Hi, the regional training authority is fitting out its vocational workshops and will tender for small desktop laser engravers. They work over a flat field in two directions, and a touchscreen lets trainees run a job from a USB-A stick with no computer. They'll mark wood, leather and card. Plan on 4,000 a year. Price carries half the marks, so aim for the middle of the market. The other half includes upkeep: a technician with ordinary hand tools must reach everything that wears, and the field must come back square within 0.5 mm from side to side.

The field is 175 x 155 mm. Blanks up to A4 and 15 mm thick lie straight on the floor of the authority's own guard cabinets, which deal with the class 4 beam and the smoke. Inside there's 450 x 400 mm of floor and 130 mm of height, and the machine has to run its full travel in that. Keep it under 2 kg, because it gets carried between rooms. We need about 2 W of light at the work, lines no wider than 0.2 mm from corner to corner, and at least 80 mm/s along the long side of the field and 40 mm/s along the short side. Power comes from their standard 12 V, 3 A adapter with a 5.5 x 2.1 plug, and we may draw 22 W. The cabinet's lid switch cuts that supply, and the beam must go dark with it.

As you know, we assemble small desktop machines by hand. Plastic parts come from outside, and we can only pay for plain tools that open straight, with straight slides where needed. No collapsing or unscrewing cores.

---

**Reaching over an A4 blank**

The work lies on the cabinet floor, so the machine has to reach over it. A moving bed would raise the blank. It would also sweep 210 + 155 = 365 mm of the 400 mm depth and leave 35 mm for both ends of the frame. A portal with a rail on each side fits, but needs a second rail, a second set of wheels and a way to keep both sides in step. I choose one base rail with a carriage that carries a cantilever arm. The left side stays open, and the feet leave 250.5 mm between them, so an A4 blank slides in with its 210 mm side along the rail.

The price is overhang. The beam works from 48 to 223 mm left of the base rail's middle. If the feet ended at pads 159.5 mm out, the head, about 0.20 kg, would be 63.5 mm outside them: 0.2 x 9.81 x 0.0635 = 0.12 N m. The base, then about 0.84 kg some 130 mm inside, would hold it down with about 1.1 N m. But a hand leaning on the arm's tip, 142 mm outside those pads, could tip the machine and bring the head down on fingers below. So both feet reach as far left as the tip, 302 mm, and have one more pad at the end. They still bend. Each has two bars of 16 x 4 mm, 171 mm⁴ together, and under 50 N on the tip they give way by about 25 x 278³ / (3 x 69,000 x 171) = 15 mm there and 11 mm at the head. That leaves about 18 mm between lens holder and floor, about a finger's thickness, but over a 15 mm blank a finger can still be pinched. This holds with the arm midway between the feet. At the rear end of its travel the rear foot can take up to 50 x 243 / 301 = 40 N, and then gives way by up to 24 mm at the tip and 18 mm at the head. As little as 11 mm may be left there, so a finger can be pinched even on the bare floor. That stays open until the feet's bars are made stiffer.

The arm's motor weighs 170 g. At the tip it would add 0.17 x 9.81 x 0.285 = 0.48 N m to the carriage's load. At the root, 84 mm on the other side, it takes off 0.14 N m. So it hangs under the root. With head, rail and tip parts I allow 0.8 N m on the carriage. On the grooves' 45-degree flanks the wheels have a lever of about 33.5 mm, so that is 24 N a side, shared by two wheels. A hand's 50 N on the tip makes 50 x 0.302 = 15 N m, or about 450 N a side. That puts about 340 N on one bearing of each wheel, against the 170 N or so that an MR95 bears at rest, so larger bearings are needed.

The head's lower wheels hang below the arm, and at the inner end of its travel the head overlaps the carriage's cover. A 22.3 mm riser lifts the arm so that the head's cover passes 1 mm above the carriage's.

**Rails, wheels and belts**

Both rails are 6063-T6 extrusions, because one die gives wheel grooves, belt channel, return tunnel and screw ports together. Even if the hollow arm keeps only a quarter of the stiffness of a solid 34 x 20 bar (5,700 mm⁴), the head's 2 N at 198 mm from the riser bends it by 2 x 198³ / (3 x 69,000 x 5,700) = 0.013 mm. Tilt in feet and wheels matters more. So each foot keeps a pad 159.5 mm out and has a further one under its inner bar, 68.5 mm from the rail's middle, close to where the arm's weight comes down. I estimate 0.27 mm of height change over the field and 0.1 mm more from bearing play.

Each carriage runs on four moulded acetal wheels of 15 mm with two shielded bearings each. Two wheels sit on eccentric spacers that take out the play. Their nuts must be held square while the screw is tightened, since there is no room for a washer.

For the drive I weigh a screw against a belt. A screw costs a long turned part and a nut on each axis, and the grease on both would hold soot. A 6 mm GT2 belt on a 20-tooth pulley gives 40 mm a turn, so 100 mm/s is only 150 rpm, and 16 microsteps give 80 steps a millimetre. The NEMA 14 stepper, rated 0.18 N m, holds about 0.125 N m at 0.8 A peak. I set it to 0.6 A to stay within 22 W, so it gives 0.75 x 0.125 / 0.00637 = 14.7 N at the belt, and I count on 7 N. At 2 m/s² the arm and head, 0.92 kg, need 1.8 N. With 3 N allowed for wheels and cables that is about two thirds. The head alone needs 0.4 N plus drag. Strands at 12 N load the shaft with 24 N of its 25 N, so the tension must be set with a gauge. There is no gearbox or encoder, so a stalled axis loses its place until it homes again.

**The laser and its focus**

On 22 W only a diode is practical. It takes 4.6 V x 1.5 A = 6.9 W, and about a third should come out as light. It sits in a brass barrel inside an extruded, finned heat sink with a 25 mm fan on top. I estimate an 18 K rise at the sink, to be tested. The lens holder turns by hand in a 0.5 mm pitch thread under a spring. Five turns lift the focus from the table to about 18 mm above it, which covers the 15 mm blank. Height changes of 0.37 mm widen the spot most on a 15 mm blank, where the lens is only about 26 mm away: 0.37 x 5 / 26 = 0.07 mm, if the beam fills the 5 mm bore.

**Cables that roll, and a beam that fails dark**

Two flat cables follow the axes. An eight-way loom rolls at R 8 on top of the base rail, and a three-way lead rolls at R 8.8 in a tray under the arm. Both are thin and high-flex, and neither needs a chain. The diode's converter is fed straight from the 12 V input, so the cabinet's switch and the machine's own rocker both remove the beam's power. The home switches are wired normally closed, so a broken core reads as "home" and homing stops at once. No two sockets on a board have the same number of poles, so leads can't be swapped.

**Making 4,000 a year**

Feet, carriage plates and brackets are laser-cut, and the brackets bent. Only the belt anchor is stamped: it is small, alike on both axes and wanted 8,000 times. Covers and housings are ABS, 2 mm thick at the ends of the rails and 1.6 mm on the carriages. They draw straight out of the tool, with slides for side openings. Tapping screws and snap hooks keep threads out of the tools. The fan cap is glass-filled PBT. Motors, bearings, pulleys, belts, display, fan and connectors are bought.

Each carriage rolls onto its rail without its cover, so its eccentrics are set in the open. Brackets, motor, idler and belt follow, then the housings and feet. The finished arm drops on last, before the screen. For service it lifts off after two M3 screws and its plugs, which opens the way to the base rail's wheels and belt. Two 3 mm dowels, 39 mm apart, bring it back. Play of 0.03 mm in the plate and 0.03 mm in the arm allows 0.06 / 39 = 0.0015 rad, or 0.27 mm over 175 mm. The position of the holes adds to that, so they are reamed in one jig.

**Against the brief**

- Field 175 x 155 mm: met as drawn, with 175.5 x 156 mm between the stops. But the arm rail's length may vary by 0.5 mm, so the travel must be lengthened. The near edges lie at the hard stops, 1.3 mm past the points where the home switches trip, so the controller must run on past them.
- Cabinet: met. The machine takes 408 x 353 mm through its full travel, power switch included, and is 116 mm high over the fan's screws. That leaves 47 mm of depth for the power plug at the front, which is tight for a straight plug and its cable, so it is to be tried with the authority's adapter.
- A4 blanks, 15 mm thick: met, with 250.5 mm between the feet and focus up to 18 mm.
- Under 2 kg: about 1.88 kg by estimate, without the stiffer feet and larger bearings, so it is to be weighed with them.
- Speed: 100 and 50 mm/s by the force sums, to be tested under load.
- 2 W at the work: to be tested. The margin is thin, so the light lost at the lens has to be worked out.
- Lines of 0.2 mm: to be tested in all four corners.
- Wood, leather and card: marks to be tested.
- Touchscreen and USB-A stick: drawn, but the software that runs a job is still to be shown.
- 12 V, 3 A: met, with a 5.5 x 2.1 jack and about 1.7 A. 22 W: not shown, as the margin of 1.5 W rests on a guessed 85%. With the motors at 0.8 A the machine would draw up to 1.85 A x 12 V = 22.2 W. Diode, electronics and fan take (6.9 + 5.0 + 0.3) / 0.85 + 0.8 = 15.2 W of that, if the converters pass on 85%, and the motors 7 W. At 0.6 A the motors take at least a quarter less: 22.2 - 0.25 x 7 = 20.5 W. To be measured, and the speeds tested at that setting.
- Dark when the supply is cut: the power path ensures it. The time to dark is to be tested.
- Square within 0.5 mm after service: missed at worst. The dowels' play uses 0.27 mm, the fixed axles' 0.1 mm play after a wheel change 0.1 / 48 x 175 = 0.36 mm, and the dowel holes' 0.05 mm position up to 0.45 mm. Both kinds of hole need closer tolerances, and a test square must confirm the rest.
- Hand tools for service: met for wheels, cables and belts that come with their ends crimped, though a belt's tension also takes a gauge. The diode's retainer needs a pin spanner and the fan shares the diode's plug, so a worn diode or fan is changed with the whole laser module, which comes off with hex keys.
- Plain tools: met, with straight slides only.
- Middle price: not costed. Parts, tools and assembly must be priced before the tender.

The beam is open, so the machine must never run outside its cabinet. The diode's 12 V feed must therefore pass through an interlock socket whose plug is tethered inside the cabinet; the authority would have to fit one in each. This need is missed: the authority has to agree to the plugs, and the socket's kind, place and wiring have to be worked out.

A weak spot still open: the bearings have shields and no seals, so soot will wear them first. The larger ones must be sealed.

The model below has no interlock socket, nor yet the larger bearings, stiffer feet, longer travel and closer holes, and that holds up its release.

design.py (build123d, millimetres) builds the pieces and their assembly, and ends with product, the parts list, where each made piece names the folder of its shop programs. Its other words: bodies: what moves as one, the first standing still; joins: how the copies of a body hold; joints: a tree, each at 0 in the pose drawn; holds_by: the pair that keeps a setting, or hand, or load; stops: copies that meet at the end of a range; couples: gears, screws, belts and cables; followers: pushed along until they touch; springs: their two ends; cables: drawn only; order: each copy with the way it comes from, and how far; show: about six seconds of the product at work; comes_out: pulls right out; yearly: how many are made in a year; spec: the ratings, loads, sizes and flows of such a product; drives: what moves each axis; tools: tool points with their payload; tolerances: datums, sizes and fits that matter, by piece. Part 1 of 3:

FILE: design.py
"""Cantilever desktop laser engraver with a touchscreen; field 175 x 155 mm."""

import math

from build123d import *


# ---------------------------------------------------------------- mouldings, sheet, screws
WALL = 2
DRAFT, LEAST_DRAFT, SHUT_OFF = 1, 0.5, 3
BEVEL = 2.5  # chamfer round the housings
LIP, LIP_INSET, LIP_PLAY = 1.5, 1.1, 0.1  # a housing's lip in its collar
REBATE = LIP + 0.3  # depth of the lip's seat
RIB = 1.2
COVE, RIB_COVE = 0.5, 0.25  # radius of an inside corner and of a rib's root, in walls
BOSS_D, BOSS_PILOT = 5.8, 2.4  # for tapping screws 2.9
WELL_D, WELL_FLOOR = 6.2, 2  # sunk screw seats
RAIL_PLAY = 0.4  # round a rail in its collar
SHEET, BEND_R = 2, 2  # brackets
PLATE = 3  # carriage plates
BOARD = 1.6
M3_CLEAR, M5_CLEAR, DRILL_POINT = 3.4, 5.1, 118
M3_SINK, M3_WASHER, M3_CLINCH, M5_WASHER = 6.8, 0.5, 4.2, 1
RIBBON, RIBBON_PINCH = 0.9, 0.1  # thickness and pitch of the high-flex flat cables, and what their clamps take off it

# ---------------------------------------------------------------- feet
PAD_D, PAD_H = 8, 2
FOOT_T = 4
DECK = PAD_H + FOOT_T
FOOT_X = (-302, 28)  # as far left as the arm's tip, so that a hand on it can't tip the machine
FOOT_R, FOOT_BEVEL = 6, 1.5
FOOT_BAR, FOOT_SLOT_R = 16, 2
FOOT_BREAK = 0.5  # on the slot's edge
FOOT_END = 176  # outer edge of either foot

# ---------------------------------------------------------------- wheels
WHEEL_D, WHEEL_W, WHEEL_TIP = 15, 7, 4
BEARING_BORE, BEARING_D, BEARING_W = 5, 9, 3  # MR95ZZ
SHIM_D, THIN_SHIM = 6.5, 0.2
MIDDLE_SHIM = WHEEL_W - 2 * BEARING_W
WHEEL_WEB, BEARING_PRESS = MIDDLE_SHIM - 0.1, 0.09  # the axle clamps only the inner rings
SPACER_L = 5
ECCENTRIC_AF, ECCENTRIC_SPIGOT, ECCENTRIC_NECK, ECCENTRIC_HOLE, THROW = 8, 7, 2.5, 7.1, 0.55
M5_NUT = (5, 8, 2.5)  # thin: thread, across flats, height
GROOVE_FLOOR, GROOVE_DEPTH = 2.5, 2.5  # flanks at 45 degrees
WHEEL_OFF = WHEEL_D / 2 - GROOVE_DEPTH + (WHEEL_TIP - GROOVE_FLOOR) / 2  # axle from the rail's face
WHEEL_PLANE = SPACER_L + THIN_SHIM + WHEEL_W / 2  # from the carriage plate

# ---------------------------------------------------------------- belt drives: NEMA 14 and GT2
MOTOR_SIDE, MOTOR_L, MOTOR_HOLES, MOTOR_PILOT = 35, 34, 26, 22
MOTOR_CAP, MOTOR_LEAD, MOTOR_THREAD = 7.5, -30, 4
SHAFT_D, SHAFT_L, SHAFT_FLAT = 5, 22, 2
TENSION = 2  # length of the motor's slots
IDLER_SLACK, IDLER_PULL = 1, 4  # the idler's slot; with the motor's it takes up 10 of belt, and gives 4 to hook it in
PITCH, TEETH = 2, 20
PITCH_R = PITCH * TEETH / (2 * math.pi)
BELT_W, BELT_BACK, BELT_LAND, BELT_TOOTH = 6, 0.38, 0.25, 0.7
PULLEY_FACE, PULLEY_D, PULLEY_HUB, GRUB_Z = 7, 16, 11.5, -8
IDLER_D, IDLER_W, IDLER_SHIM = 18, 8.6, 0.5
IDLER_L = IDLER_W + 2 * IDLER_SHIM
ANCHOR_L, ANCHOR_W, ANCHOR_H, ANCHOR_T, ANCHOR_HOLES, ANCHOR_SLOT = 22, 10, 10, 1.5, 7, 1.6
ANCHOR_COLLAR = 1.3
ANCHOR_SCREWS = [(side * ANCHOR_HOLES / 2, 0) for side in (-1, 1)]
CRIMP_L, CRIMP_WALL = 9, 0.6
CRIMP_GAP = ANCHOR_L - 2 * (ANCHOR_T + CRIMP_L)  # between the belt's two ends
BELT_WINDOW_Y, BELT_WINDOW = 6.6, (3.6, 9)  # in the arm's brackets; a crimped end passes

# ---------------------------------------------------------------- base rail and its ends
RAIL_W = 30
RAIL_TOP = DECK + 30
RAIL_WALL = 1.8
LEDGE_X, LEDGE_TOP = (-17, 19), DECK + 3
CHANNEL_W, CHANNEL_FLOOR, SCORE_X = 18.5, 27.5, 3.5
Y_WHEEL_Z, Y_BELT_Z = 30, 26.7
PORT_D, PORT_WALL, PORT_SLIT, PORT_THREAD = 2.5, 1.6, 1.3, 9  # screw ports, tapped M3
BASE_PORTS = [(-10.5, 15), (10.5, 15), (10.5, 22.5)]  # the first two serve the rear, the last two the front
FRONT_SEAM, REAR_SEAM, BASE_COLLAR = -118.5, 156.5, 24.5
SET_BACK = 5  # idler brackets inside their collars
RAIL_Y = (FRONT_SEAM + SHEET, REAR_SEAM - SET_BACK - SHEET)
FRONT_FOOT_SCREWS = [(x, y) for x in (-5, 5) for y in (-111, -100)]
REAR_FOOT_SCREWS = [(x, y) for x in (-5, 5) for y in (137.5, 146)]
PADS = [(x, y) for x in (-159.5, 21.5) for y in (-169.5, 169.5)]
PADS += [(-68.5, y) for y in (FRONT_SEAM - FOOT_BAR / 2, REAR_SEAM - BASE_COLLAR + FOOT_BAR / 2)]  # under the inner bars, so that the arm doesn't bend the feet
PADS += [(-295.5, y) for y in ((FRONT_SEAM - FOOT_END) / 2, (REAR_SEAM - BASE_COLLAR + FOOT_END) / 2)]  # at the feet's left ends
HOUSING = (-25, 28, DECK, 58)  # x and z
HOUSING_R = (0, 0, 8, 4)
FRONT_HOUSING_L, REAR_HOUSING_L = FOOT_END + FRONT_SEAM, 19
BAND_L, BAND_STEP = 3, 0.4
SILL_W, SILL_H = 1, 1.2  # inside the foot of each side wall; it widens from the seam by the shut-off angle
Y_MOTOR, Y_IDLER, Y_MOTOR_FACE = -147, 160, -7
FRONT_SCREWS = [((20.5, 19), (27, 19)), ((-11, 50.5), (-11, 57))]  # each with the wall that it is tied to
REAR_SCREWS = [((-18.7, 17), (-24, 17)), ((2, 50.5), (2, 57))]
USB_AT, USB_OPENING = (13.4, -106.75), (6, 13.5)  # USB-A
USB_BOARD_Z, USB_SLOT_PLAY = 39.8, 0.15  # the slots' draft takes up the play and wedges the board
USB_BOARD_BACK, CRUSH_RIBS_X, CRUSH = BASE_COLLAR - WALL - 0.25, (-12, 19), 0.04  # two ribs press it against the motor bracket
USB_PINS, USB_TABS = [(-1.9, y) for y in (3.5, 1, -1, -3.5)], [((-1.3, -6.57), 0), ((-1.3, 6.57), 0), ((2.88, 0), 90)]
SWITCH_BAY, BAY_DEPTH, BAY_WALL = (-4.5, 24, 26.5, 50), 4, 1.6
ROCKER_AT, JACK_AT = (4, 38.25), (18, 38.25)
SIDE_OPENING_Z, OVER_MOTOR = 51, 45.1  # from the front housing into the screen case, and the height at which leads cross there

# ---------------------------------------------------------------- screen, about the middle of its case
SCREEN_AT = (-63.5, -147)
CASE, CASE_R = (-38.5, 38.5, -28.5, 28.5), 6
CASE_H = HOUSING[3] - DECK
CASE_RETURN = 1.5  # the two corners beside the open side
BEZEL_PLAY = 0.4
LUG_PLAY, LUG_H, LUG_L, LUG_X, LUG_Y = 0.05, 3, 4, -28, 8  # lugs under the bezel locate it in the case
PICTURE_AT, PICTURE = (1, 0.75), (61.5, 38.5)
DISPLAY = (71, 45, 6)
DISPLAY_LEDGE, DISPLAY_RIB_X, DISPLAY_RIB_Y = 1.75, 30, 14  # four ribs of the case reach that far under it
HOOK_X, HOOK_W, HOOK_L, HOOK_BARB = (-20, 22), 6, 14, 1.05
CASE_SCREWS = [(x, y) for x in (-16, 6) for y in (-22, 22)]
MAIN_BOARD, MAIN_AT = (53, 50), (-5.5, 0, 9)
MAIN_HOLES = [(x, y) for x in (-22.5, 22.5) for y in (-21, 21)]
USB_C_X = -10  # on the main board

# ---------------------------------------------------------------- arm, about the line between its pulleys
ARM_Y = 31
ARM_Z = 74
ARM_FRONT, ARM_BACK, ARM_H = -11.5, 22.5, 20
BEAD_R = 2.25
ARM_NECK = 17.2  # the back is milled down to here inside the root collar
TRIM_Y, TRIM_DEPTH = (4, 6.5), 1  # the small groove in the top
SOLE_Y, SOLE_T = 8, 5  # the underside is this thick from here back, for screws and dowels
SIDE_CHANNEL_H, SIDE_CHANNEL_Y = 11.4, -1
ARM_PORTS = [(1.4, 0), (13, 5.2)]
ROOT_SEAM, TIP_SEAM, ARM_COLLAR = 54, -279, 24.75
ARM_X = (TIP_SEAM + SET_BACK + SHEET, ROOT_SEAM - SHEET)
ROOT_BOX, TIP_BOX = (-22, 22, -30, 21), (-18.5, 29, -21, 21)  # y and z
COLLAR_R = 4.5
NOSE_L = 22.75
ROOT_L, ROOT_R = 52, 11
PANEL_X, PANEL_W, PANEL_R, PANEL_T, PANEL_GAP = 14.25, 37, 4, 1.2, 0.3
PANEL_END, PANEL_HOOK_Y, PANEL_HOOK_Z, PANEL_HOOK_L = -12, 16, -7, 9
ROOT_SCREWS = [((y, 13.6), (y, 19.5)) for y in (-11, 11)]
TIP_SCREWS = [((-7.5, 14), (-7.5, 20)), ((18, -14), (18, -20))]
X_MOTOR, X_IDLER, X_MOTOR_FACE = 84, -285, -17
CUP_BOTTOM, CUP_SCREWS = -55, [(6.5, -13), (6.5, 13)]
JUNCTION_Z = -23.7
RISER_X, RISER_Y = (-25.5, 25.5), (3, 18)
RISER_SCREWS = [(side * 22, 11) for side in (-1, 1)]  # driven from below, beside the base rail
RISER_DOWELS = [(side * 19.5, 15.3) for side in (-1, 1)]  # through cross plate, riser and arm: they set X square to Y
DOWEL_D, DOWEL_L, DOWEL_PRESS, DOWEL_PLAY, DOWEL_LEAD, DOWEL_POSITION = 3, 28, 0.01, 0.03, 0.3, 0.05  # ISO 2338
RELIEF_Y, RELIEF_D, RELIEF_H = 4, 8, 15.5  # in the riser's corner, for the home switch's plug

# ---------------------------------------------------------------- the two flat cables that roll
LEAD_Y, LEAD_Z, LEAD_BOW = (3.2, 20.8), -13.6, -187.5  # three ways, on edge under the arm; it rolls at 9.8 thicknesses
TRAY_X, TRAY_Y, TRAY_FLOOR = (-253.5, -27.5), (2.6, ARM_BACK), -15.6
TRAY_SCREWS = [(x, 16.1) for x in (-249, -138, -32.5)]  # the wells of the last two pinch the lead against the tray's wall
GUIDE_R, GUIDE_END, GUIDE_Z = 4.5, -10, (-15, -10.7)  # the slit that holds the lead's moving end and turns it into the head
GUIDE_NOTCH, GUIDE_FLANGE, GUIDE_LEG, GUIDE_PLAY = 7, 10, 1.4, 0.15  # it straddles a notch in the head plate
LOOM_W, LOOM_X, LOOM_R, LOOM_BOW = 8 * RIBBON, 11.8, 8, 96  # eight ways, flat on the base rail; it rolls at 8.9 thicknesses
LOOM_Z = (RAIL_TOP + RIBBON / 2, RAIL_TOP + RIBBON / 2 + 2 * LOOM_R)
LOOM_WAY = (LOOM_X - 5, LOOM_X + 5)  # the arch in the riser and the slot in the rear collar
SADDLE_PLAY = 0.5  # round the riser in the cross cover, whose saddle clamps the loom in the arch

# ---------------------------------------------------------------- cross carriage
Y_RANGE = (-90, 65)
CROSS_Z = Y_WHEEL_Z + WHEEL_PLANE  # underside of the plate
CROSS_COVER, CROSS_R, CROSS_WALL = (-28.3, 28.3, -34.7, 34.7), 6, 1.6
CROSS_SKIRT, CROSS_TOP = -2, 8.8
CROSS_PLATE, Y_STOP = (-26.3, 26.3, -32.4, 32.4), (42, 70)  # its two tongues meet the collars
SIGHT_AT, SIGHT = (-5, -20.5), (5.5, 14)  # slot beside the belt
Y_WHEELBASE, Y_ANCHOR = 48, -4.8
CROSS_SCREWS = [(-21, -7.5), (21, -7.5)]
X_STOP_Y, X_STOP_L, X_STOP_H = (-11.3, -4.9), 6.5, 9
RISER_Z = (CROSS_Z + PLATE - ARM_Z, -ARM_H / 2)  # in the arm's z
ARCH_H = LOOM_Z[1] + (RIBBON - RIBBON_PINCH) / 2 - CROSS_Z - PLATE
Y_ANCHOR_SCREWS = [(0, Y_ANCHOR + along) for along, _ in ANCHOR_SCREWS]

# ---------------------------------------------------------------- head, in the arm's y and z
HEAD_X, X_RANGE = -129, (-94, 81)
HEAD_COVER, HEAD_Y, HEAD_R, HEAD_WALL = (-30.75, 30.75, -25.5, 40.5), (-20, 2), 5, 1.6
HEAD_FACE = ARM_FRONT - 0.5  # back of the head plate
HEAD_PLATE = (-27.5, 27.5, -23, 35)
X_WHEELBASE = 41
LID_SCREWS, LID_T = [(-21, 30), (21, 30)], 1.4
STANDOFF_L, STANDOFF_AF, STANDOFF_THREAD = 8, 5.5, 6  # they hold the laser board and carry the lid
LID_SEAT = HEAD_FACE + BOARD + STANDOFF_L
LASER_SCREWS, LASER_SEAT, LASER_COUNTERBORE = [(-10.5, -18.5), (10.5, -18.5), (10.5, -3)], 4, 6  # driven from the front
DIODE_LEAD_Z, DIODE_LEAD_HOLE, SLEEVE = 14.2, 7, (4, 7.05, 5)  # the leads of diode and fan, and the sleeve that lines their hole
BUSH_SEAT, BUSH_DEPTH, BUSH_BORE, BUSH_L = 14, 3.5, 11.4, 3  # the cover's pilot in the heat sink; the laser's plug passes through it
BELT_HEIGHT = -HEAD_FACE - PITCH_R + (BELT_LAND + BELT_TOOTH - BELT_BACK) / 2  # middle of a belt above its plate

# ---------------------------------------------------------------- laser, from the underside of the heat sink
SINK_W, SINK_D, SINK_WAIST, SINK_R = 32, 27.5, 28.5, 2
SINK_Z, SINK_L = 40, 62
BEAM_Y = HEAD_Y[0] - SINK_D / 2
FIN_GAP, FIN_PITCH, FIN_ROOT = 1.5, 2.5, 9.8
BACK_GROOVE = 1  # depth of the three grooves on each side of the back
PLENUM_D, PLENUM_H = 25, 5  # under the fan: it opens the fan's whole outlet to the slots and the bore
VENT_D, VENTS_Z = LASER_COUNTERBORE, (24, 31)  # the air that goes down the bore leaves here, at the diode
CAP_H, CAP_ROOF = 12.5, 1.4
CAP_NOTCH_X, CAP_NOTCH_W = 7.7, 6.2  # the fins' tips show through four notches, which widen downward by the shut-off angle
CAP_SCREWS, CAP_HOLE = [(x, y) for x in (-13.4, 13.4) for y in (-11.7, 11.7)], 2
GUARD_D, GUARD_HUB, GUARD_BAR, SPOKES = 24.6, 9.5, 0.9, 5
GUARD_RINGS = (6.4, 8.5, 10.6)  # three rings
FAN_SIDE, FAN_H, FAN_R, FAN_HOLES, FAN_HOLE = 25, 10, 2.1, 20, 2.8  # the standard 25 x 10 fan frame
FAN_PLAY = 0.2  # round it in the cap
BARREL_D, BARREL_FIT, BARREL_L, BARREL_FLANGE = 12, 0.03, 20.3, (14, 2)  # thermal paste fills the fit
LENS_THREAD, LENS_PITCH, BARREL_THREAD_END, SPRING_SEAT = 9, 0.5, 9, 12.5
DIODE_D, DIODE_PRESS, DIODE_SEAT, APERTURE = 5.6, 0.04, 14.9, 4  # TO-56, flange +0 -0.025
DIODE_FLANGE, DIODE_GRIP, RETAINER_L, RETAINER_NOSE, RETAINER_PINS = 1.2, 1, 3, 6, (6.4, 1.2, 1.5)
BARREL_GRUB_Z = 5
HOLDER_TOP, HOLDER_NECK, HOLDER_BORE, RING_D, RING_Z = 6, (8.2, 1.5), 5, 13, (-8.5, -2.5)
FOCUS_RANGE = (-5760, 360)  # off its thread at the lower end; at 0 the focus lies on the table, at the stop 14 under it, five turns out 18 above it
LENS_D, LENS_H, LENS_PLAY = 6.35, 3, 0.05
LENS_R, LENS_CONIC, LENS_DOME = 6, -0.8, 0.5
SPRING_D, SPRING_WIRE, SPRING_FREE, SPRING_COILS = 8, 0.7, 12.5, 3.5  # 1.5 N/mm: 10 N at the stop, 5.4 N five turns out

# ---------------------------------------------------------------- JST PH sockets: poles, x, y, turn on the board
PH_PITCH, PH_T, PH_H = 2, 4.5, 6
# No two sockets of one board have the same number of poles, so that no two leads can be swapped.
MAIN_SOCKETS = {"power": (2, -22.5, 12, 90), "motor": (4, 22.5, 7, 90), "display": (6, -11, 21.5, 0), "stick": (5, 6, 21.5, 0), "loom": (8, 8.5, -20.5, 0)}
USB_SOCKETS = {"stick": (5, -14, 8.8, 0)}
JUNCTION_SOCKETS = {"loom": (8, -16, -8.3, -90), "home": (2, -16, 4.7, -90), "head": (3, -16, 12.7, -90), "motor": (4, -5, 0, 90)}
LASER_SOCKETS = {"head": (3, -7.5, 25.5, 0), "laser": (4, 3.5, 25.5, 0)}

# ---------------------------------------------------------------- home switches with a long plunger stroke
SWITCH, SWITCH_HOLES = (12.8, 6.5, 5.8), 6.5
PLUNGER_D, PLUNGER, PLUNGER_STROKE = 2, (4, 9.2), 3.3  # its ends when free, from the line of the screw holes
SWITCH_SET = 7.1  # the plunger at the hard stop; it trips at 8.4 +-0.3 and bottoms at 5.9
SWITCH_LEGS, SWITCH_LEG_HOLE = [(x, -2.5) for x in (-5.08, 0, 5.08)], 1.2
SWITCH_CONTACTS = {"COM": 1, "NO": 2, "NC": 3}  # the legs in turn, with their numbers
HOME_GROUND, HOME_INPUT = SWITCH_CONTACTS["COM"], SWITCH_CONTACTS["NC"]  # on both axes, so that a broken lead reads as a tripped switch
Y_SWITCH_AT = (-1.5, ARM_Y + CROSS_COVER[2] + Y_RANGE[0] - SWITCH_SET - FRONT_SEAM)
X_SWITCH_AT = (HEAD_X + HEAD_COVER[1] + X_RANGE[1] + SWITCH_SET, -17.5)

# ---------------------------------------------------------------- power switch
ROCKER_SWITCH_L = 21  # rim length, in front of the panel
ROCKER_SWITCH_W = 15  # rim width
ROCKER_SWITCH_RIM = 2  # rim thickness
ROCKER_SWITCH_CUT_L = 19.2  # cut-out length
ROCKER_SWITCH_CUT_W = 13  # cut-out width
ROCKER_SWITCH_PANEL_MIN = 0.8  # thinnest panel
ROCKER_SWITCH_PANEL_MAX = 2.5  # thickest panel
ROCKER_SWITCH_DEPTH = 12.5  # body depth behind the panel's front, without the tabs
ROCKER_SWITCH_TILT = 10  # tilt of the rocker to either side
ROCKER_SWITCH_TAB_W = 4.8  # width of the push-on tabs
ROCKER_SWITCH_TAB_L = 7.5  # length of the tabs
ROCKER_SWITCH_TABS = [[0, 0], [7, 0]]  # tabs' places, x and y

CUT = Mode.SUBTRACT
UP = (Align.CENTER, Align.CENTER, Align.MIN)


# ================================================================ features that many pieces use
def inset(box, by):
    return box[0] + by, box[1] - by, box[2] + by, box[3] - by


def about(at, size):
    return at[0] - size[0] / 2, at[0] + size[0] / 2, at[1] - size[1] / 2, at[1] + size[1] / 2


def outline(corners, r=0):
    """A polygon with one radius for all corners, or one for each."""
    with BuildSketch() as shape:
        Polygon(*corners, align=None)
        for corner, radius in zip(corners, r if isinstance(r, tuple) else [r] * len(corners)):
            if radius:
                fillet(shape.vertices().sort_by_distance((*corner, 0))[0], radius)
    return shape.sketch


def rect(box, r=0):
    return outline([(box[0], box[2]), (box[1], box[2]), (box[1], box[3]), (box[0], box[3])], r)


def prism(axis, section, start, end, draft=0):
    """A section extruded along X, Y or Z; it narrows toward the end by the draft."""
    plane, way = {"X": (Plane.YZ, 1), "Y": (Plane.XZ, -1), "Z": (Plane.XY, 1)}[axis]
    with BuildPart() as body:
        extrude(section, amount=abs(end - start), dir=(0, 0, 1), taper=draft)
    solid = body.part if way * (end - start) > 0 else body.part.mirror(Plane.XY)
    return solid.moved(plane.offset(way * start).location)


def block(axis, box, start, end, draft=0, r=0):
    """A box that narrows toward the end, or widens if the draft is negative."""
    if draft < 0:
        return block(axis, inset(box, abs(end - start) * math.tan(math.radians(draft))), end, start, -draft, r)
    return prism(axis, rect(box, r), start, end, draft)


def pocket(axis, box, mouth, floor, draft, r, cove):
    """The hollow of a moulding, rounded where its walls meet its floor."""
    with BuildPart() as hollow:
        add(block(axis, box, mouth, floor, draft, r))
        fillet(hollow.edges().group_by(getattr(Axis, axis))[-1 if floor > mouth else 0], cove)
    return hollow.part


def edge_at(part, x, y, z):
    return part.edges().sort_by_distance((x, y, z))[0]


def post(axis, at, d, start, end, draft=0):
    """A pin that narrows toward the end, or widens if the draft is negative."""
    if draft < 0:
        return post(axis, at, d - 2 * abs(end - start) * math.tan(math.radians(draft)), end, start, -draft)
    with BuildSketch() as section:
        with Locations(at):
            Circle(d / 2)
    return prism(axis, section.sketch, start, end, draft)


def turned(profile):
    """A profile of (radius, z) revolved about Z."""
    with BuildPart() as body:
        with BuildSketch(Plane.XZ):
            Polygon(*profile, align=None)
        revolve(axis=Axis.Z)
    return body.part


def ring(bore, d, length):
    return turned([(bore / 2, 0), (d / 2, 0), (d / 2, length), (bore / 2, length)])


def tie(at, wall, width):
    """The strip from a screw to the wall beside it."""
    return about(((at[0] + wall[0]) / 2, (at[1] + wall[1]) / 2), (abs(at[0] - wall[0]) or width, abs(at[1] - wall[1]) or width))


def boss(axis, at, wall, tip, root):
    with BuildPart() as body:
        add(post(axis, at, BOSS_D, tip, root, -LEAST_DRAFT))
        if wall:
            add(block(axis, tie(at, wall, RIB), tip, root, -LEAST_DRAFT))
        add(post(axis, at, BOSS_PILOT, tip, root, LEAST_DRAFT), mode=CUT)
    return body.part


def well(axis, at, wall, seat, root):
    """The tube round a sunk screw, from the face that it bears on back to the shell."""
    with BuildPart() as body:
        add(post(axis, at, WELL_D + 2 * RIB, seat, root, -LEAST_DRAFT))
        if wall:
            add(block(axis, tie(at, wall, WELL_D), seat, root, -LEAST_DRAFT))
    return body.part


def well_bore(axis, at, seat, mouth, floor=WELL_FLOOR):
    with BuildPart() as body:
        add(post(axis, at, WELL_D, seat + math.copysign(floor, mouth - seat), mouth, -LEAST_DRAFT))
        add(post(axis, at, M3_CLEAR, seat, mouth))
    return body.part


def board_slot(axis, across, z, mouth, root, play=0.25):
    """Two ribs that a board slides in between."""
    return [block(axis, (*across, low, low + RIB), mouth, root, -LEAST_DRAFT) for low in (z - play - RIB, z + BOARD + play)]


def groove():
    """The wheel groove, with its mouth on y = 0."""
    half = GROOVE_FLOOR / 2
    return outline([(-half - GROOVE_DEPTH, 0), (-half, -GROOVE_DEPTH), (half, -GROOVE_DEPTH), (half + GROOVE_DEPTH, 0)])


def screw_port():
    """The hole of an extruded screw port, open toward +x."""
    with BuildSketch() as port:
        Circle(PORT_D / 2)
        Polygon((0, -PORT_SLIT / 2), (1.2, -PORT_SLIT / 2), (3, -1.5), (3, 1.5), (1.2, PORT_SLIT / 2), (0, PORT_SLIT / 2), align=None)
    return port.sketch


def bend(centre, toward, r=BEND_R, t=SHEET):
    """The section of a right-angled bend, in the quadrant given by two signs."""
    with BuildSketch() as section:
        with Locations(centre):
            Circle(r + t)
            Circle(r, mode=CUT)
            Rectangle(r + t, r + t, align=tuple(Align.MIN if s > 0 else Align.MAX for s in toward), mode=Mode.INTERSECT)
    return section.sketch


def motor_slots():
    """NEMA 14 face, drawn out along the belt."""
    with BuildSketch() as slots:
        SlotCenterToCenter(TENSION, MOTOR_PILOT + 0.4)
        with GridLocations(MOTOR_HOLES, MOTOR_HOLES, 2, 2):
            SlotCenterToCenter(TENSION, M3_CLEAR)
    return slots.sketch


def idler_slot(outward):
    """The slot for an idler's axle, about its place as set."""
    with BuildSketch() as slot:
        with Locations((outward * (IDLER_PULL - IDLER_SLACK) / 2, 0)):
            SlotCenterToCenter(IDLER_SLACK + IDLER_PULL, M5_CLEAR + 0.2)
    return slot.sketch


def bevel_at(depth):
    """The housings' chamfer, that far under the skin."""
    return BEVEL - depth * (2 - math.sqrt(2))


# ================================================================ base
def foot(y0, y1, rail_screws, tongue=0, tapped=()):
    with BuildPart() as plate:
        with BuildSketch():
            if tongue:  # reaches under the front collar
                corners = [(FOOT_X[0], y0), (FOOT_X[1], y0), (FOOT_X[1], y1 + tongue), (HOUSING[0], y1 + tongue), (HOUSING[0], y1), (FOOT_X[0], y1)]
                add(outline(corners, (FOOT_R, 4, 4, 4, FOOT_SLOT_R, FOOT_R)))
            else:
                add(rect((*FOOT_X, y0, y1), (FOOT_R, 4, 4, FOOT_R)))
        extrude(amount=FOOT_T)
        chamfer(plate.edges().group_by(Axis.Z)[-1], FOOT_BEVEL)
        add(block("Z", (FOOT_X[0] + FOOT_BAR, HOUSING[0] + FOOT_SLOT_R, y0 + FOOT_BAR, y1 - FOOT_BAR), 0, FOOT_T, r=FOOT_SLOT_R), mode=CUT)
        chamfer(plate.faces().sort_by(Axis.Z)[-1].inner_wires()[0].edges(), FOOT_BREAK)
        with Locations(*[Location((x, y, 0), (180, 0, 0)) for x, y in rail_screws]):
            CounterSinkHole(M3_CLEAR / 2, M3_SINK / 2, counter_sink_angle=90)
        for at in tapped:
            add(post("Z", at, 3, 0, FOOT_T), mode=CUT)
    return plate.part


def make_front_foot():
    return foot(-FOOT_END, FRONT_SEAM, FRONT_FOOT_SCREWS, BASE_COLLAR, [(SCREEN_AT[0] + x, SCREEN_AT[1] + y) for x, y in CASE_SCREWS])


def make_rear_foot():
    return foot(REAR_SEAM - BASE_COLLAR, FOOT_END, REAR_FOOT_SCREWS)


def base_rail_section():
    half, inner, roof = RAIL_W / 2, RAIL_W / 2 - RAIL_WALL, CHANNEL_FLOOR - 2
    with BuildSketch() as section:
        add(outline([(LEDGE_X[0], DECK), (LEDGE_X[1], DECK), (LEDGE_X[1], LEDGE_TOP), (half, LEDGE_TOP), (half, RAIL_TOP), (-half, RAIL_TOP), (-half, LEDGE_TOP), (LEDGE_X[0], LEDGE_TOP)], 0.5))
        add(rect((-CHANNEL_W / 2, CHANNEL_W / 2, CHANNEL_FLOOR, RAIL_TOP), (4, 4, 0, 0)), mode=CUT)
        with Locations((-SCORE_X, CHANNEL_FLOOR), (SCORE_X, CHANNEL_FLOOR)):
            RegularPolygon(0.5, 4, mode=CUT)
        with Locations(Location((half, Y_WHEEL_Z), -90), Location((-half, Y_WHEEL_Z), 90)):
            add(groove(), mode=CUT)
        add(rect((-inner, inner, DECK + 2.5, roof), 0.5), mode=CUT)  # the belt returns here
        add(rect((-8, 8, DECK, DECK + 5), (0, 0, 1, 1)))  # takes the feet's screws
        for x, z in BASE_PORTS:
            with Locations(Location((x, z), 180 if x > 0 else 0)):
                reach = PORT_D / 2 + PORT_WALL
                add(rect((abs(x) - half + 1, reach, -reach - 0.2, reach + 0.2), (0, 1, 1, 0)))
                add(screw_port(), mode=CUT)
    return section.sketch


def make_base_rail():
    with BuildPart() as rail:
        add(prism("Y", base_rail_section(), *RAIL_Y))
        for at in BASE_PORTS[1:]:
            add(post("Y", at, 3, RAIL_Y[0], RAIL_Y[0] + PORT_THREAD), mode=CUT)
        for at in BASE_PORTS[:2]:
            add(post("Y", at, 3, RAIL_Y[1], RAIL_Y[1] - PORT_THREAD), mode=CUT)
        for at in FRONT_FOOT_SCREWS + REAR_FOOT_SCREWS:
            add(post("Z", at, 3, DECK, DECK + 6), mode=CUT)
    return rail.part


def base_section(depth=0, bottom=DECK):
    """Section of the base housings, that far under the skin."""
    x0, x1, _, top = inset(HOUSING, depth)
    return rect((x0, x1, bottom, top), tuple(r and r - depth for r in HOUSING_R))


def base_skin(end, depth=0, bottom=DECK, draft=DRAFT):
    """A base housing or collar as one solid, from the seam to y = end."""
    with BuildPart() as skin:
        add(prism("Y", base_section(depth, bottom), 0, end, draft))
        chamfer(skin.edges().group_by(Axis.Y)[-1 if end > 0 else 0].sort_by(Axis.Z)[1:], bevel_at(depth))
    return skin.part


def base_underside(floor):
    """The opening between the two sills."""
    return block("Y", (*inset(HOUSING, WALL + SILL_W)[:2], 0, DECK + 10), 0, floor, SHUT_OFF)


def base_hollow(floor):
    return [base_skin(floor, WALL, DECK + SILL_H), base_underside(floor)]


def base_lip(way):
    with BuildPart() as lip:
        add(prism("Y", base_section(LIP_INSET, DECK + 0.5), 0, way * LIP))
        add(prism("Y", base_section(WALL, 0), 0, way * LIP), mode=CUT)
    return lip.part


def base_collar(way, screws, boss_tip, cable_way):
    """A grey collar that reaches from its seam along the rail."""
    end, floor = way * BASE_COLLAR, way * (BASE_COLLAR - WALL)
    with BuildPart() as collar:
        add(base_skin(end))
        add(base_hollow(floor), mode=CUT)
        add(prism("Y", base_section(LIP_INSET - LIP_PLAY, 0), 0, way * REBATE), mode=CUT)
        for box in ((-RAIL_W / 2, RAIL_W / 2, 0, RAIL_TOP), (*LEDGE_X, 0, LEDGE_TOP), cable_way):
            add(block("Y", inset(box, -RAIL_PLAY), floor, end, r=0.5), mode=CUT)
        for at, wall in screws:
            add(boss("Y", at, wall, way * boss_tip, floor))
    return collar.part


def usb_opening():
    return block("Z", about((USB_AT[0], USB_AT[1] - FRONT_SEAM), USB_OPENING), HOUSING[3] - 4, HOUSING[3] + 40, r=0.3)


def make_front_collar():
    floor = BASE_COLLAR - WALL
    with BuildPart() as collar:
        add(base_collar(1, FRONT_SCREWS, SHEET, about((LOOM_X, LOOM_Z[0]), (LOOM_W, RIBBON))))
        add(usb_opening(), mode=CUT)
        for across in ((HOUSING[0] + 1, HOUSING[0] + 4), (HOUSING[1] - 4, HOUSING[1] - 1)):
            add(board_slot("Y", across, USB_BOARD_Z, SHEET + 1, floor, USB_SLOT_PLAY))
        for x in CRUSH_RIBS_X:
            add(block("Y", about((x, USB_BOARD_Z + BOARD / 2), (1, 4)), floor, USB_BOARD_BACK - CRUSH, 45))
        add(block("Y", inset(about((Y_SWITCH_AT[0], USB_BOARD_Z + BOARD + SWITCH[2] / 2), SWITCH[::2]), -0.3), floor, BASE_COLLAR, r=0.3), mode=CUT)
    return collar.part


def make_rear_collar():
    return base_collar(-1, REAR_SCREWS, SET_BACK + SHEET, (*LOOM_WAY, RAIL_TOP - 1, LOOM_Z[1] + 1.5))  # the loom's bow runs into the slot, with 1.8 to spare on each side


def switch_bay(depth=0):
    mouth = depth - FRONT_HOUSING_L
    return pocket("Y", inset(SWITCH_BAY, -depth), mouth, mouth + BAY_DEPTH, SHUT_OFF, 2 + depth, COVE * BAY_WALL + depth)


def bay_back():
    """The switch bay as seen from inside; it runs on into the housing's right wall."""
    left, _, low, high = inset(SWITCH_BAY, -BAY_WALL)
    mouth, r = BAY_WALL - FRONT_HOUSING_L, 2 + BAY_WALL
    return pocket("Y", (left, HOUSING[1] + 2 * r, low, high), mouth, mouth + BAY_DEPTH, SHUT_OFF, r, (1 + COVE) * BAY_WALL)


def side_opening():
    return block("Y", (HOUSING[0] - 5, HOUSING[0] + 8, 0, SIDE_OPENING_Z), LIP, 4 - FRONT_HOUSING_L, SHUT_OFF)


def make_front_housing():
    end = -FRONT_HOUSING_L
    skin = base_skin(end, BAND_STEP, draft=LEAST_DRAFT)
    with BuildPart() as housing:
        add(skin)
        add(base_skin(-BAND_L - BEVEL))
        add(base_skin(end + WALL, WALL, 0, LEAST_DRAFT), mode=CUT)
        for at, wall in FRONT_SCREWS:
            add(well("Y", at, wall, 0, end + 1) & skin)
            roots = housing.edges().filter_by(GeomType.LINE).sort_by_distance((wall[0], end / 2, wall[1]))[:2]
            fillet(roots, COVE * RIB)
        add(base_lip(1))
        add(side_opening(), mode=CUT)
        add(bay_back() & base_skin(end + 1, 1, draft=LEAST_DRAFT))
        fillet(edge_at(housing, HOUSING[1] - WALL, end + BAY_DEPTH + BAY_WALL, ROCKER_AT[1]), RIB_COVE * WALL)
        fillet(edge_at(housing, SWITCH_BAY[0] - BAY_WALL, end + WALL, ROCKER_AT[1]), COVE * BAY_WALL)
        add(switch_bay(), mode=CUT)
        add(block("Y", about(ROCKER_AT, (ROCKER_SWITCH_CUT_W, ROCKER_SWITCH_CUT_L)), end, end + 8), mode=CUT)
        add(post("Y", JACK_AT, 8.2, end, end + 8), mode=CUT)
        for at, wall in FRONT_SCREWS:
            add(well_bore("Y", at, 0, end), mode=CUT)
    return housing.part


def make_rear_housing():
    skin = base_skin(REAR_HOUSING_L)
    with BuildPart() as housing:
        add(skin)
        add(base_hollow(REAR_HOUSING_L - WALL), mode=CUT)
        add(base_lip(-1))
        for at, wall in REAR_SCREWS:
            add(well("Y", at, wall, 0, REAR_HOUSING_L - 1) & skin)
            add(post("Y", at, WELL_D + 2 * RIB - 0.4, 0, -SET_BACK, LEAST_DRAFT))
            add(well_bore("Y", at, -SET_BACK, REAR_HOUSING_L), mode=CUT)
    return housing.part


def make_y_motor_bracket():
    knee = Y_MOTOR_FACE + SHEET + BEND_R
    low, high = Y_BELT_Z - MOTOR_SIDE / 2, Y_BELT_Z + MOTOR_SIDE / 2
    motor, right, top = Y_MOTOR - FRONT_SEAM, HOUSING[1] - 3, HOUSING[3] - 3
    with BuildPart() as bracket:
        with BuildSketch(Plane.XZ):
            corners = [(knee, low), (14.5, low), (14.5, 14), (right, 14), (right, top), (-16, top), (-16, high + 2), (knee + 2, high + 2), (knee + 2, high), (knee, high)]
            add(outline(corners, (0, 1, 1, 1, 6, 2, 2, 0.9, 0.9, 0)))
            with Locations(*BASE_PORTS[1:], *[at for at, _ in FRONT_SCREWS]):
                Circle(M3_CLEAR / 2, mode=CUT)
        extrude(amount=-SHEET)
        add(prism("Z", bend((knee, -BEND_R), (-1, 1)), low, high))
        with BuildSketch(Plane.YZ.offset(Y_MOTOR_FACE)):
            add(rect((motor - 18.5, -BEND_R, low, high), (3, 0, 0, 3)))
            with Locations((motor, Y_BELT_Z)):
                add(motor_slots(), mode=CUT)
        extrude(amount=SHEET)
        add(block("Z", (Y_MOTOR_FACE, 5, -7, SHEET), Y_BELT_Z - 8.5, Y_BELT_Z + 8.5), mode=CUT)  # the belt's window
        add(block("Y", (1, LOOM_WAY[1], LOOM_Z[0] - 2.5, LOOM_Z[0] + 1.8), 0, SHEET, r=(0, 1, 1, 1)), mode=CUT)  # the loom slips in from there
    return bracket.part


def make_y_idler_bracket():
    tab = IDLER_L / 2 + M5_WASHER
    knee, axle = tab + SHEET + BEND_R, Y_IDLER - REAR_SEAM + SET_BACK
    with BuildPart() as bracket:
        with BuildSketch(Plane.XZ):
            add(outline([(-22.4, 8), (16, 8), (16, 38), (10, 44), (10, 55), (-2, 55), (-22.4, 34)], 2))
            add(rect((-12.5, knee + 1, Y_BELT_Z - 8, Y_BELT_Z + 8), 0.9), mode=CUT)  # the belt's window, from which the tab is bent
            add(rect((knee, knee + 2, Y_BELT_Z - 6, Y_BELT_Z + 6)))
            with Locations(*BASE_PORTS[:2], *[at for at, _ in REAR_SCREWS]):
                Circle(M3_CLEAR / 2, mode=CUT)
        extrude(amount=SHEET)
        add(prism("Z", bend((knee, BEND_R), (-1, -1)), Y_BELT_Z - 6, Y_BELT_Z + 6))
        with BuildSketch(Plane.YZ.offset(tab)):
            add(rect((BEND_R, axle + IDLER_PULL + 5.5, Y_BELT_Z - 6, Y_BELT_Z + 6), (0, 4, 4, 0)))
            with Locations((axle, Y_BELT_Z)):
                add(idler_slot(1), mode=CUT)
        extrude(amount=SHEET)
    return bracket.part


# ================================================================ screen
def case_windows(side):
    """Catches of the bezel in the front (-1) or rear (1) wall; USB-C in front, vents in the rear."""
    boxes = [(about((x, CASE_H - HOOK_L - 1.25), (HOOK_W + 1, 3)), 0.3) for x in HOOK_X]
    if side < 0:
        boxes.append((about((MAIN_AT[0] + USB_C_X, MAIN_AT[2] + BOARD + 1.6), (13, 7)), 3))
    else:
        boxes += [(about((x, 26), (2, 14)), 0.9) for x in range(-20, 21, 5)]
    return [block("Y", box, side * (CASE[3] - 3.2), side * (CASE[3] + 40), r=r) for box, r in boxes]


def case_skin(depth=0):
    return block("Z", inset(CASE, depth), CASE_H, depth, LEAST_DRAFT, (CASE_R - depth, 0, 0, CASE_R - depth))


def case_opening():
    """The side toward the front housing is open but for two corners."""
    return [block("Z", (CASE[1] - 5, CASE[1] + 0.5, *inset(CASE, rim)[2:]), CASE_H, bottom, LEAST_DRAFT) for rim, bottom in ((WALL + CASE_RETURN, WALL), (WALL, CASE_H - WALL - 0.2))]


def make_screen_case():
    ledge, (left, _, front, rear) = CASE_H - WALL - DISPLAY[2], inset(about(PICTURE_AT, DISPLAY), DISPLAY_LEDGE)
    wall, cove = inset(CASE, 1.5), COVE * WALL
    ribs = [((left, y), (wall[0], y)) for y in (-DISPLAY_RIB_Y, DISPLAY_RIB_Y)] + [((DISPLAY_RIB_X, y), (DISPLAY_RIB_X, to)) for y, to in zip((front, rear), wall[2:])]
    with BuildPart() as case:
        add(case_skin())
        add(pocket("Z", inset(CASE, WALL), CASE_H, WALL, LEAST_DRAFT, (CASE_R - WALL, cove, cove, CASE_R - WALL), cove), mode=CUT)
        add(block("Z", (0, *inset(CASE, WALL)[1:]), CASE_H, CASE_H - WALL - LUG_H - 0.3, LEAST_DRAFT), mode=CUT)  # square seats for the bezel's lugs
        add(case_opening(), mode=CUT)
        for rib in ribs:  # they carry the display, and the bezel holds it down on them
            add(block("Z", tie(*rib, RIB), ledge, WALL, -LEAST_DRAFT))
            uprights = case.edges(Select.LAST).filter_by(lambda edge: edge.length > ledge / 2)
            fillet(uprights.sort_by_distance((*rib[1], ledge / 2))[:2], RIB_COVE * WALL)
        for x, y in MAIN_HOLES:
            add(boss("Z", (MAIN_AT[0] + x, y), None, MAIN_AT[2], WALL))
        add(case_windows(-1) + case_windows(1), mode=CUT)
        with BuildSketch():
            with Locations(*CASE_SCREWS):
                Circle(M3_CLEAR / 2 + 0.1)
            with Locations(MAIN_AT[:2]), GridLocations(5, 0, 7, 1):
                SlotOverall(24, 2, rotation=90)  # air comes in through the foot's slot
        extrude(amount=WALL, mode=CUT)
    return case.part


def make_bezel():
    x0, _, y0, y1 = inset(CASE, WALL + BEZEL_PLAY)
    hook = outline([(y1 - 1.5, -WALL), (y1 - 0.95, -HOOK_L - 2.5), (y1 + 0.1, -HOOK_L - 2.5), (y1 + HOOK_BARB, -HOOK_L - 0.5), (y1 + HOOK_BARB, -HOOK_L), (y1 + 0.12, -HOOK_L), (y1, -WALL)])
    left, right, _, side = inset(CASE, WALL + LUG_PLAY)
    lugs = [about((left + RIB / 2, LUG_Y), (RIB, LUG_L)), about((LUG_X, side - RIB / 2), (LUG_L, RIB)), (right - 1.5, right, side - 1.8, side)]
    with BuildPart() as bezel:
        for lug in lugs:
            add(block("Z", lug, -WALL, -WALL - LUG_H, DRAFT))
        for x in HOOK_X:
            add(prism("X", hook, x - HOOK_W, x + HOOK_W) & block("Z", about((x, y1), (HOOK_W, 8)), -WALL, -HOOK_L - 3, SHUT_OFF))
        mirror(about=Plane.XZ)
        add(block("Z", (x0, CASE[1] - 0.1, y0, y1), -WALL, 0, DRAFT, (3.8, 1.5, 1.5, 3.8)))
        add(block("Z", about(PICTURE_AT, PICTURE), 0, -WALL, 3, 0.6), mode=CUT)
    return bezel.part


# ================================================================ carriages
def wheel_places(wheelbase, rail):
    """Axles on a carriage plate, along and across the rail; the last two are adjustable."""
    return [(along * wheelbase / 2, side * (rail / 2 + WHEEL_OFF)) for side in (-1, 1) for along in (-1, 1)]


def axle_holes(wheelbase, rail):
    """The plate's holes for them, each with its diameter."""
    return [(along - THROW, across, ECCENTRIC_HOLE) if across > 0 else (along, across, M5_CLEAR) for along, across in wheel_places(wheelbase, rail)]


def make_wheel():
    r, side, seat = WHEEL_D / 2, WHEEL_W / 2, (BEARING_D - BEARING_PRESS) / 2
    half = [(r, WHEEL_TIP / 2), (r - side + WHEEL_TIP / 2, side), (seat + 0.3, side), (seat, side - 0.3), (seat, WHEEL_WEB / 2), (3.9, WHEEL_WEB / 2)]
    return turned(half + [(x, -z) for x, z in reversed(half)])


def make_eccentric():
    with BuildPart() as eccentric:
        with BuildSketch():
            RegularPolygon(ECCENTRIC_AF / 2, 6, major_radius=False)
        extrude(amount=SPACER_L)
        add(post("Z", (0, 0), ECCENTRIC_SPIGOT, 0, -ECCENTRIC_NECK))
        chamfer(eccentric.edges().group_by(Axis.Z)[0], 0.2)
        with Locations((THROW, 0)):
            Hole(M5_CLEAR / 2)
    return eccentric.part


def make_belt_anchor():
    flat = ANCHOR_L / 2 - 2 * ANCHOR_T
    with BuildPart() as anchor:
        with BuildSketch(Plane.XZ):
            add(rect((0, flat, 0, ANCHOR_T)))
            add(bend((flat, 2 * ANCHOR_T), (1, -1), ANCHOR_T, ANCHOR_T))
            add(rect((flat + ANCHOR_T, ANCHOR_L / 2, 2 * ANCHOR_T, ANCHOR_H)))
        extrude(amount=ANCHOR_W / 2, both=True)
        mirror(about=Plane.YZ)
        add(block("X", (-ANCHOR_W, BELT_W / 2 + 0.1, BELT_HEIGHT - ANCHOR_SLOT / 2, BELT_HEIGHT + ANCHOR_SLOT / 2), -ANCHOR_L, ANCHOR_L, r=0.5), mode=CUT)
        with Locations(*ANCHOR_SCREWS):
            Cylinder((3 + ANCHOR_T) / 2, ANCHOR_T + ANCHOR_COLLAR, align=UP)
            Hole(1.5)
    return anchor.part

def make_cross_plate():
    with BuildPart() as plate:
        with BuildSketch():
            add(rect(CROSS_PLATE, CROSS_R - 1.5))
            RectangleRounded(*Y_STOP, 1)
            for y, x, d in axle_holes(Y_WHEELBASE, RAIL_W):
                with Locations((x, y)):
                    Circle(d / 2, mode=CUT)
            with Locations(*RISER_SCREWS, *Y_ANCHOR_SCREWS):
                Circle(M3_CLEAR / 2, mode=CUT)
            with Locations(*CROSS_SCREWS):
                Circle(1.5, mode=CUT)
            add(rect((SIGHT_AT[0] - 4, SIGHT_AT[0] + 4, SIGHT_AT[1] - 7.5, SIGHT_AT[1]), 1), mode=CUT)
        extrude(amount=PLATE)
        with Locations(*[(*at, PLATE) for at in RISER_DOWELS]):
            CounterSinkHole((DOWEL_D + DOWEL_PLAY) / 2, DOWEL_D / 2 + DOWEL_LEAD, counter_sink_angle=90)
    return plate.part


def cross_notches():
    """For the plate's tongues."""
    return [block("Z", about((0, y), (Y_STOP[0] + 1.6, 7)), CROSS_SKIRT, PLATE + 0.3, SHUT_OFF) for y in CROSS_COVER[2:]]


def loom_saddle(depth=0):
    """The hollow bridge through the riser's arch; the loom is clamped between the two."""
    top = LOOM_Z[1] - CROSS_Z - (RIBBON - RIBBON_PINCH) / 2
    plan = (*inset((*LOOM_WAY, *RISER_Y), SADDLE_PLAY)[:2], *inset((*LOOM_WAY, *RISER_Y), -SADDLE_PLAY - CROSS_WALL)[2:])
    with BuildPart() as saddle:
        add(block("Z", inset(plan, depth), CROSS_TOP - CROSS_WALL, top - depth, LEAST_DRAFT))
        rim = saddle.edges().group_by(Axis.Z)[-1]
        if depth:
            fillet(rim, COVE * depth)
        else:
            fillet(rim.filter_by(Axis.X), 2)
    return saddle.part


def x_stop(depth=0):
    """The hollow block that the head runs up against; it stands on the plate beside a screw."""
    face = HEAD_X + HEAD_COVER[1] + X_RANGE[1] - 0.1
    with BuildPart() as stop:
        add(block("Z", inset((face, face + X_STOP_L, *X_STOP_Y), depth), PLATE, CROSS_TOP + X_STOP_H - depth, LEAST_DRAFT))
        fillet(stop.edges().sort_by(Axis.Z)[4:], 1.2 - depth / 2)
    return stop.part


def make_cross_cover():
    roof = CROSS_TOP - CROSS_WALL
    with BuildPart() as cover:
        add(block("Z", CROSS_COVER, CROSS_SKIRT, CROSS_TOP, LEAST_DRAFT, CROSS_R))
        fillet(cover.edges().group_by(Axis.Z)[-1], 1.2)
        add(pocket("Z", inset(CROSS_COVER, CROSS_WALL), CROSS_SKIRT, roof, LEAST_DRAFT, CROSS_R - CROSS_WALL, COVE * CROSS_WALL), mode=CUT)
        with BuildSketch(Plane.XY.offset(CROSS_TOP)):
            with Locations(SIGHT_AT):
                SlotOverall(SIGHT[1], SIGHT[0], rotation=90)
            add(rect(inset((*RISER_X, *RISER_Y), -SADDLE_PLAY), 0.5))
        extrude(amount=-2 * CROSS_WALL, mode=CUT)
        add([x_stop(), loom_saddle()])
        add([x_stop(CROSS_WALL), loom_saddle(CROSS_WALL), *cross_notches()], mode=CUT)
        for at in CROSS_SCREWS:
            add(well("Z", at, None, PLATE, roof))
            add(well_bore("Z", at, PLATE, CROSS_TOP), mode=CUT)
    return cover.part


def riser_section():
    return rect((*RISER_Y, *RISER_Z), 0.5)


def make_riser():
    with BuildPart() as riser:
        add(prism("X", riser_section(), *RISER_X))
        add(block("Y", (*LOOM_WAY, RISER_Z[0], RISER_Z[0] + ARCH_H), *RISER_Y), mode=CUT)
        with BuildSketch(Plane.XY.offset(RISER_Z[0])):
            SlotCenterPoint((RISER_X[1], RELIEF_Y), (LOOM_WAY[1], RELIEF_Y), RELIEF_D)
        extrude(amount=RELIEF_H, mode=CUT)
        with Locations(*RISER_SCREWS):
            Hole(M3_CLEAR / 2)
        with Locations(*[(*at, RISER_Z[1]) for at in RISER_DOWELS]):
            CounterSinkHole((DOWEL_D - DOWEL_PRESS) / 2, DOWEL_D / 2 + DOWEL_LEAD, counter_sink_angle=90)
        for side in (-1, 1):
            add(post("Y", (X_SWITCH_AT[0], X_SWITCH_AT[1] + side * SWITCH_HOLES / 2), 1.6, RISER_Y[0], RISER_Y[0] + 4), mode=CUT)
    return riser.part


def make_head_plate():
    x0, x1, z0, z1 = HEAD_PLATE
    with BuildPart() as plate:
        with BuildSketch():
            add(outline([(x0, z0), (x1, z0), (x1, z1), (15, z1), (15, 5), (-15, 5), (-15, z1), (x0, z1)], 3))
            add(rect((-GUIDE_NOTCH / 2, GUIDE_NOTCH / 2, z0, GUIDE_Z[1] + 0.3), (0, 0, 0.3, 0.3)), mode=CUT)
            for x, down, d in axle_holes(X_WHEELBASE, ARM_H):
                with Locations((x, -down)):
                    Circle(d / 2, mode=CUT)
            with Locations(*ANCHOR_SCREWS):
                Circle(M3_CLEAR / 2, mode=CUT)
            with Locations(*LID_SCREWS, *LASER_SCREWS):
                Circle(1.5, mode=CUT)
        extrude(amount=PLATE)
    return plate.part


def head_notch():
    return block("Y", about((0, 0), (66, ARM_H + 3)), HEAD_Y[1], HEAD_FACE - 0.3, SHUT_OFF)


def bush_bore():
    return post("Y", (0, DIODE_LEAD_Z), BUSH_BORE, HEAD_Y[0] + HEAD_WALL, HEAD_Y[0] - BUSH_L, LEAST_DRAFT)


def make_head_cover():
    front, back = HEAD_Y
    floor = front + HEAD_WALL
    with BuildPart() as cover:
        add(block("Y", HEAD_COVER, back, front, LEAST_DRAFT, HEAD_R))
        fillet(cover.edges().group_by(Axis.Y)[0], 1)
        add(pocket("Y", inset(HEAD_COVER, HEAD_WALL), back, floor, LEAST_DRAFT, HEAD_R - HEAD_WALL, COVE * HEAD_WALL), mode=CUT)
        add(head_notch(), mode=CUT)
        for at in LASER_SCREWS:
            add(post("Y", at, 8.4, floor, HEAD_FACE - PLATE, LEAST_DRAFT))
            add(post("Y", at, 6.3, HEAD_FACE - PLATE, front, LEAST_DRAFT), mode=CUT)
        add(post("Y", (0, DIODE_LEAD_Z), BUSH_SEAT - 0.2, front, front - BUSH_L, LEAST_DRAFT))  # locates the laser
        add(bush_bore(), mode=CUT)
    return cover.part


def make_head_lid():
    x0, x1, _, top = inset(HEAD_COVER, HEAD_WALL + 0.25)
    back = HEAD_Y[1]
    with BuildPart() as lid:
        add(block("Y", (x0, x1, ARM_H / 2 + 1, top), back - LID_T, back, r=(1, 1, 3.2, 3.2)))
        for side in (-1, 1):  # the upper axles' heads
            add(block("Y", about((side * X_WHEELBASE / 2, ARM_H / 2), (10.5, 22)), back - LID_T, back, r=5), mode=CUT)
        for at in LID_SCREWS:
            add(well("Y", at, None, LID_SEAT, back - LID_T))
            add(well_bore("Y", at, LID_SEAT, back, LID_T), mode=CUT)
    return lid.part


def guide_band(width, start, end, draft):
    """A wall along the head lead's way through the guide; it narrows from z = start toward z = end."""
    half, narrow = width / 2, width / 2 - abs(end - start) * math.tan(math.radians(draft))
    with BuildPart() as band:
        with BuildLine():
            FilletPolyline((GUIDE_END, LEAD_Y[0]), (0, LEAD_Y[0]), (0, HEAD_FACE - PLATE), radius=GUIDE_R)
        with BuildSketch(Plane.YZ.offset(GUIDE_END)), Locations((LEAD_Y[0], 0)):
            Polygon((-half, start), (half, start), (narrow, end), (-narrow, end), align=None)
        sweep()
    return band.part


def make_lead_guide():
    low, top = GUIDE_Z
    foot, web = HEAD_PLATE[2] - 0.5, GUIDE_NOTCH / 2 - GUIDE_PLAY  # the head cover closes under its feet
    front, back = HEAD_FACE - PLATE - GUIDE_PLAY, HEAD_FACE + GUIDE_PLAY
    between = (GUIDE_LEG - web, web - GUIDE_LEG, front - 2 * GUIDE_LEG)
    with BuildSketch() as fork:
        add(rect((-web, web, front, back)))
        for y in (front - GUIDE_LEG, back):
            add(rect((-GUIDE_FLANGE / 2, GUIDE_FLANGE / 2, y, y + GUIDE_LEG)))
    with BuildPart() as guide:
        add(prism("Z", fork.sketch, top, foot, LEAST_DRAFT))
        add(block("Z", (*between, back + 2 * GUIDE_LEG), low, foot, -LEAST_DRAFT), mode=CUT)
        add(guide_band(RIBBON + 2 * RIB, top, low, DRAFT))
        add(guide_band(RIBBON, low, top - RIB, DRAFT), mode=CUT)  # the lead wedges in
        add(block("Z", (*between, front + RIB), low, top, LEAST_DRAFT), mode=CUT)  # it rises here, before the plate
    return guide.part


def make_lead_tray():
    bottom, top = TRAY_FLOOR - RIB, -ARM_H / 2
    with BuildPart() as tray:
        add(block("Z", (*TRAY_X, *TRAY_Y), bottom, top, LEAST_DRAFT, (2, 2, 0, 0)))
        add(block("Z", (TRAY_X[0] - 1, TRAY_X[1] + 1, 0, LEAD_Y[1] + RIBBON / 2), TRAY_FLOOR, top, -LEAST_DRAFT), mode=CUT)
        fillet(edge_at(tray, sum(TRAY_X) / 2, LEAD_Y[1] + RIBBON / 2, TRAY_FLOOR), COVE * RIB)
        for at in TRAY_SCREWS:
            add(well("Z", at, None, top, TRAY_FLOOR))
            add(well_bore("Z", at, top, bottom, LID_T), mode=CUT)
    return tray.part


# ================================================================ arm
def arm_rail_section():
    top, bead = ARM_H / 2, (ARM_BACK - BEAD_R, ARM_H / 2 - BEAD_R)
    with BuildSketch() as section:
        add(rect((ARM_FRONT, ARM_BACK - 2 * BEAD_R + 0.3, -top, top), 0.8))
        add(rect((0, ARM_BACK - 1.5, -bead[1], bead[1])))
        for side in (-1, 1):
            with Locations((bead[0], side * bead[1])):
                Circle(BEAD_R)
            with Locations(Location((HEAD_FACE + WHEEL_PLANE, side * top), 90 - side * 90)):
                add(groove(), mode=CUT)
        add(rect((*TRIM_Y, top - TRIM_DEPTH, top + TRIM_DEPTH), 0.4), mode=CUT)
        add(rect((ARM_FRONT, SIDE_CHANNEL_Y, -SIDE_CHANNEL_H / 2, SIDE_CHANNEL_H / 2), (0, 0.8, 0.8, 0)), mode=CUT)
        add(rect((SIDE_CHANNEL_Y + RAIL_WALL, ARM_BACK - 1.5 - RAIL_WALL, 2.4 - top, top - 2.4), 1), mode=CUT)  # the belt returns here
        add(rect((SOLE_Y, bead[0], 2 - top, SOLE_T - top), (0, 0, 0, 1)))
        for at, turn in zip(ARM_PORTS, (0, -90)):
            with Locations(Location(at, turn)):
                reach = PORT_D / 2 + PORT_WALL
                add(rect((-2.4, reach, -reach, reach), (0, 1, 1, 0)))
                add(screw_port(), mode=CUT)
    return section.sketch


def make_arm_rail():
    with BuildPart() as rail:
        add(prism("X", arm_rail_section(), *ARM_X))
        for at in ARM_PORTS:
            add(post("X", at, 3, ARM_X[0], ARM_X[0] + PORT_THREAD), mode=CUT)
            add(post("X", at, 3, ARM_X[1], ARM_X[1] - PORT_THREAD), mode=CUT)
        with Locations(*[facing((*at, -ARM_H / 2), -Z) for at in RISER_SCREWS + TRAY_SCREWS]):
            Hole(1.5, SOLE_T)
        with Locations(*[facing((*at, -ARM_H / 2), -Z) for at in RISER_DOWELS]):
            CounterSinkHole((DOWEL_D + DOWEL_PLAY) / 2, DOWEL_D / 2 + DOWEL_LEAD, SOLE_T, 90)
        add(block("Y", (ROOT_SEAM - ARM_COLLAR - RAIL_PLAY, ARM_X[1], -ARM_H, ARM_H), ARM_NECK, ARM_BACK + 1), mode=CUT)
    return rail.part
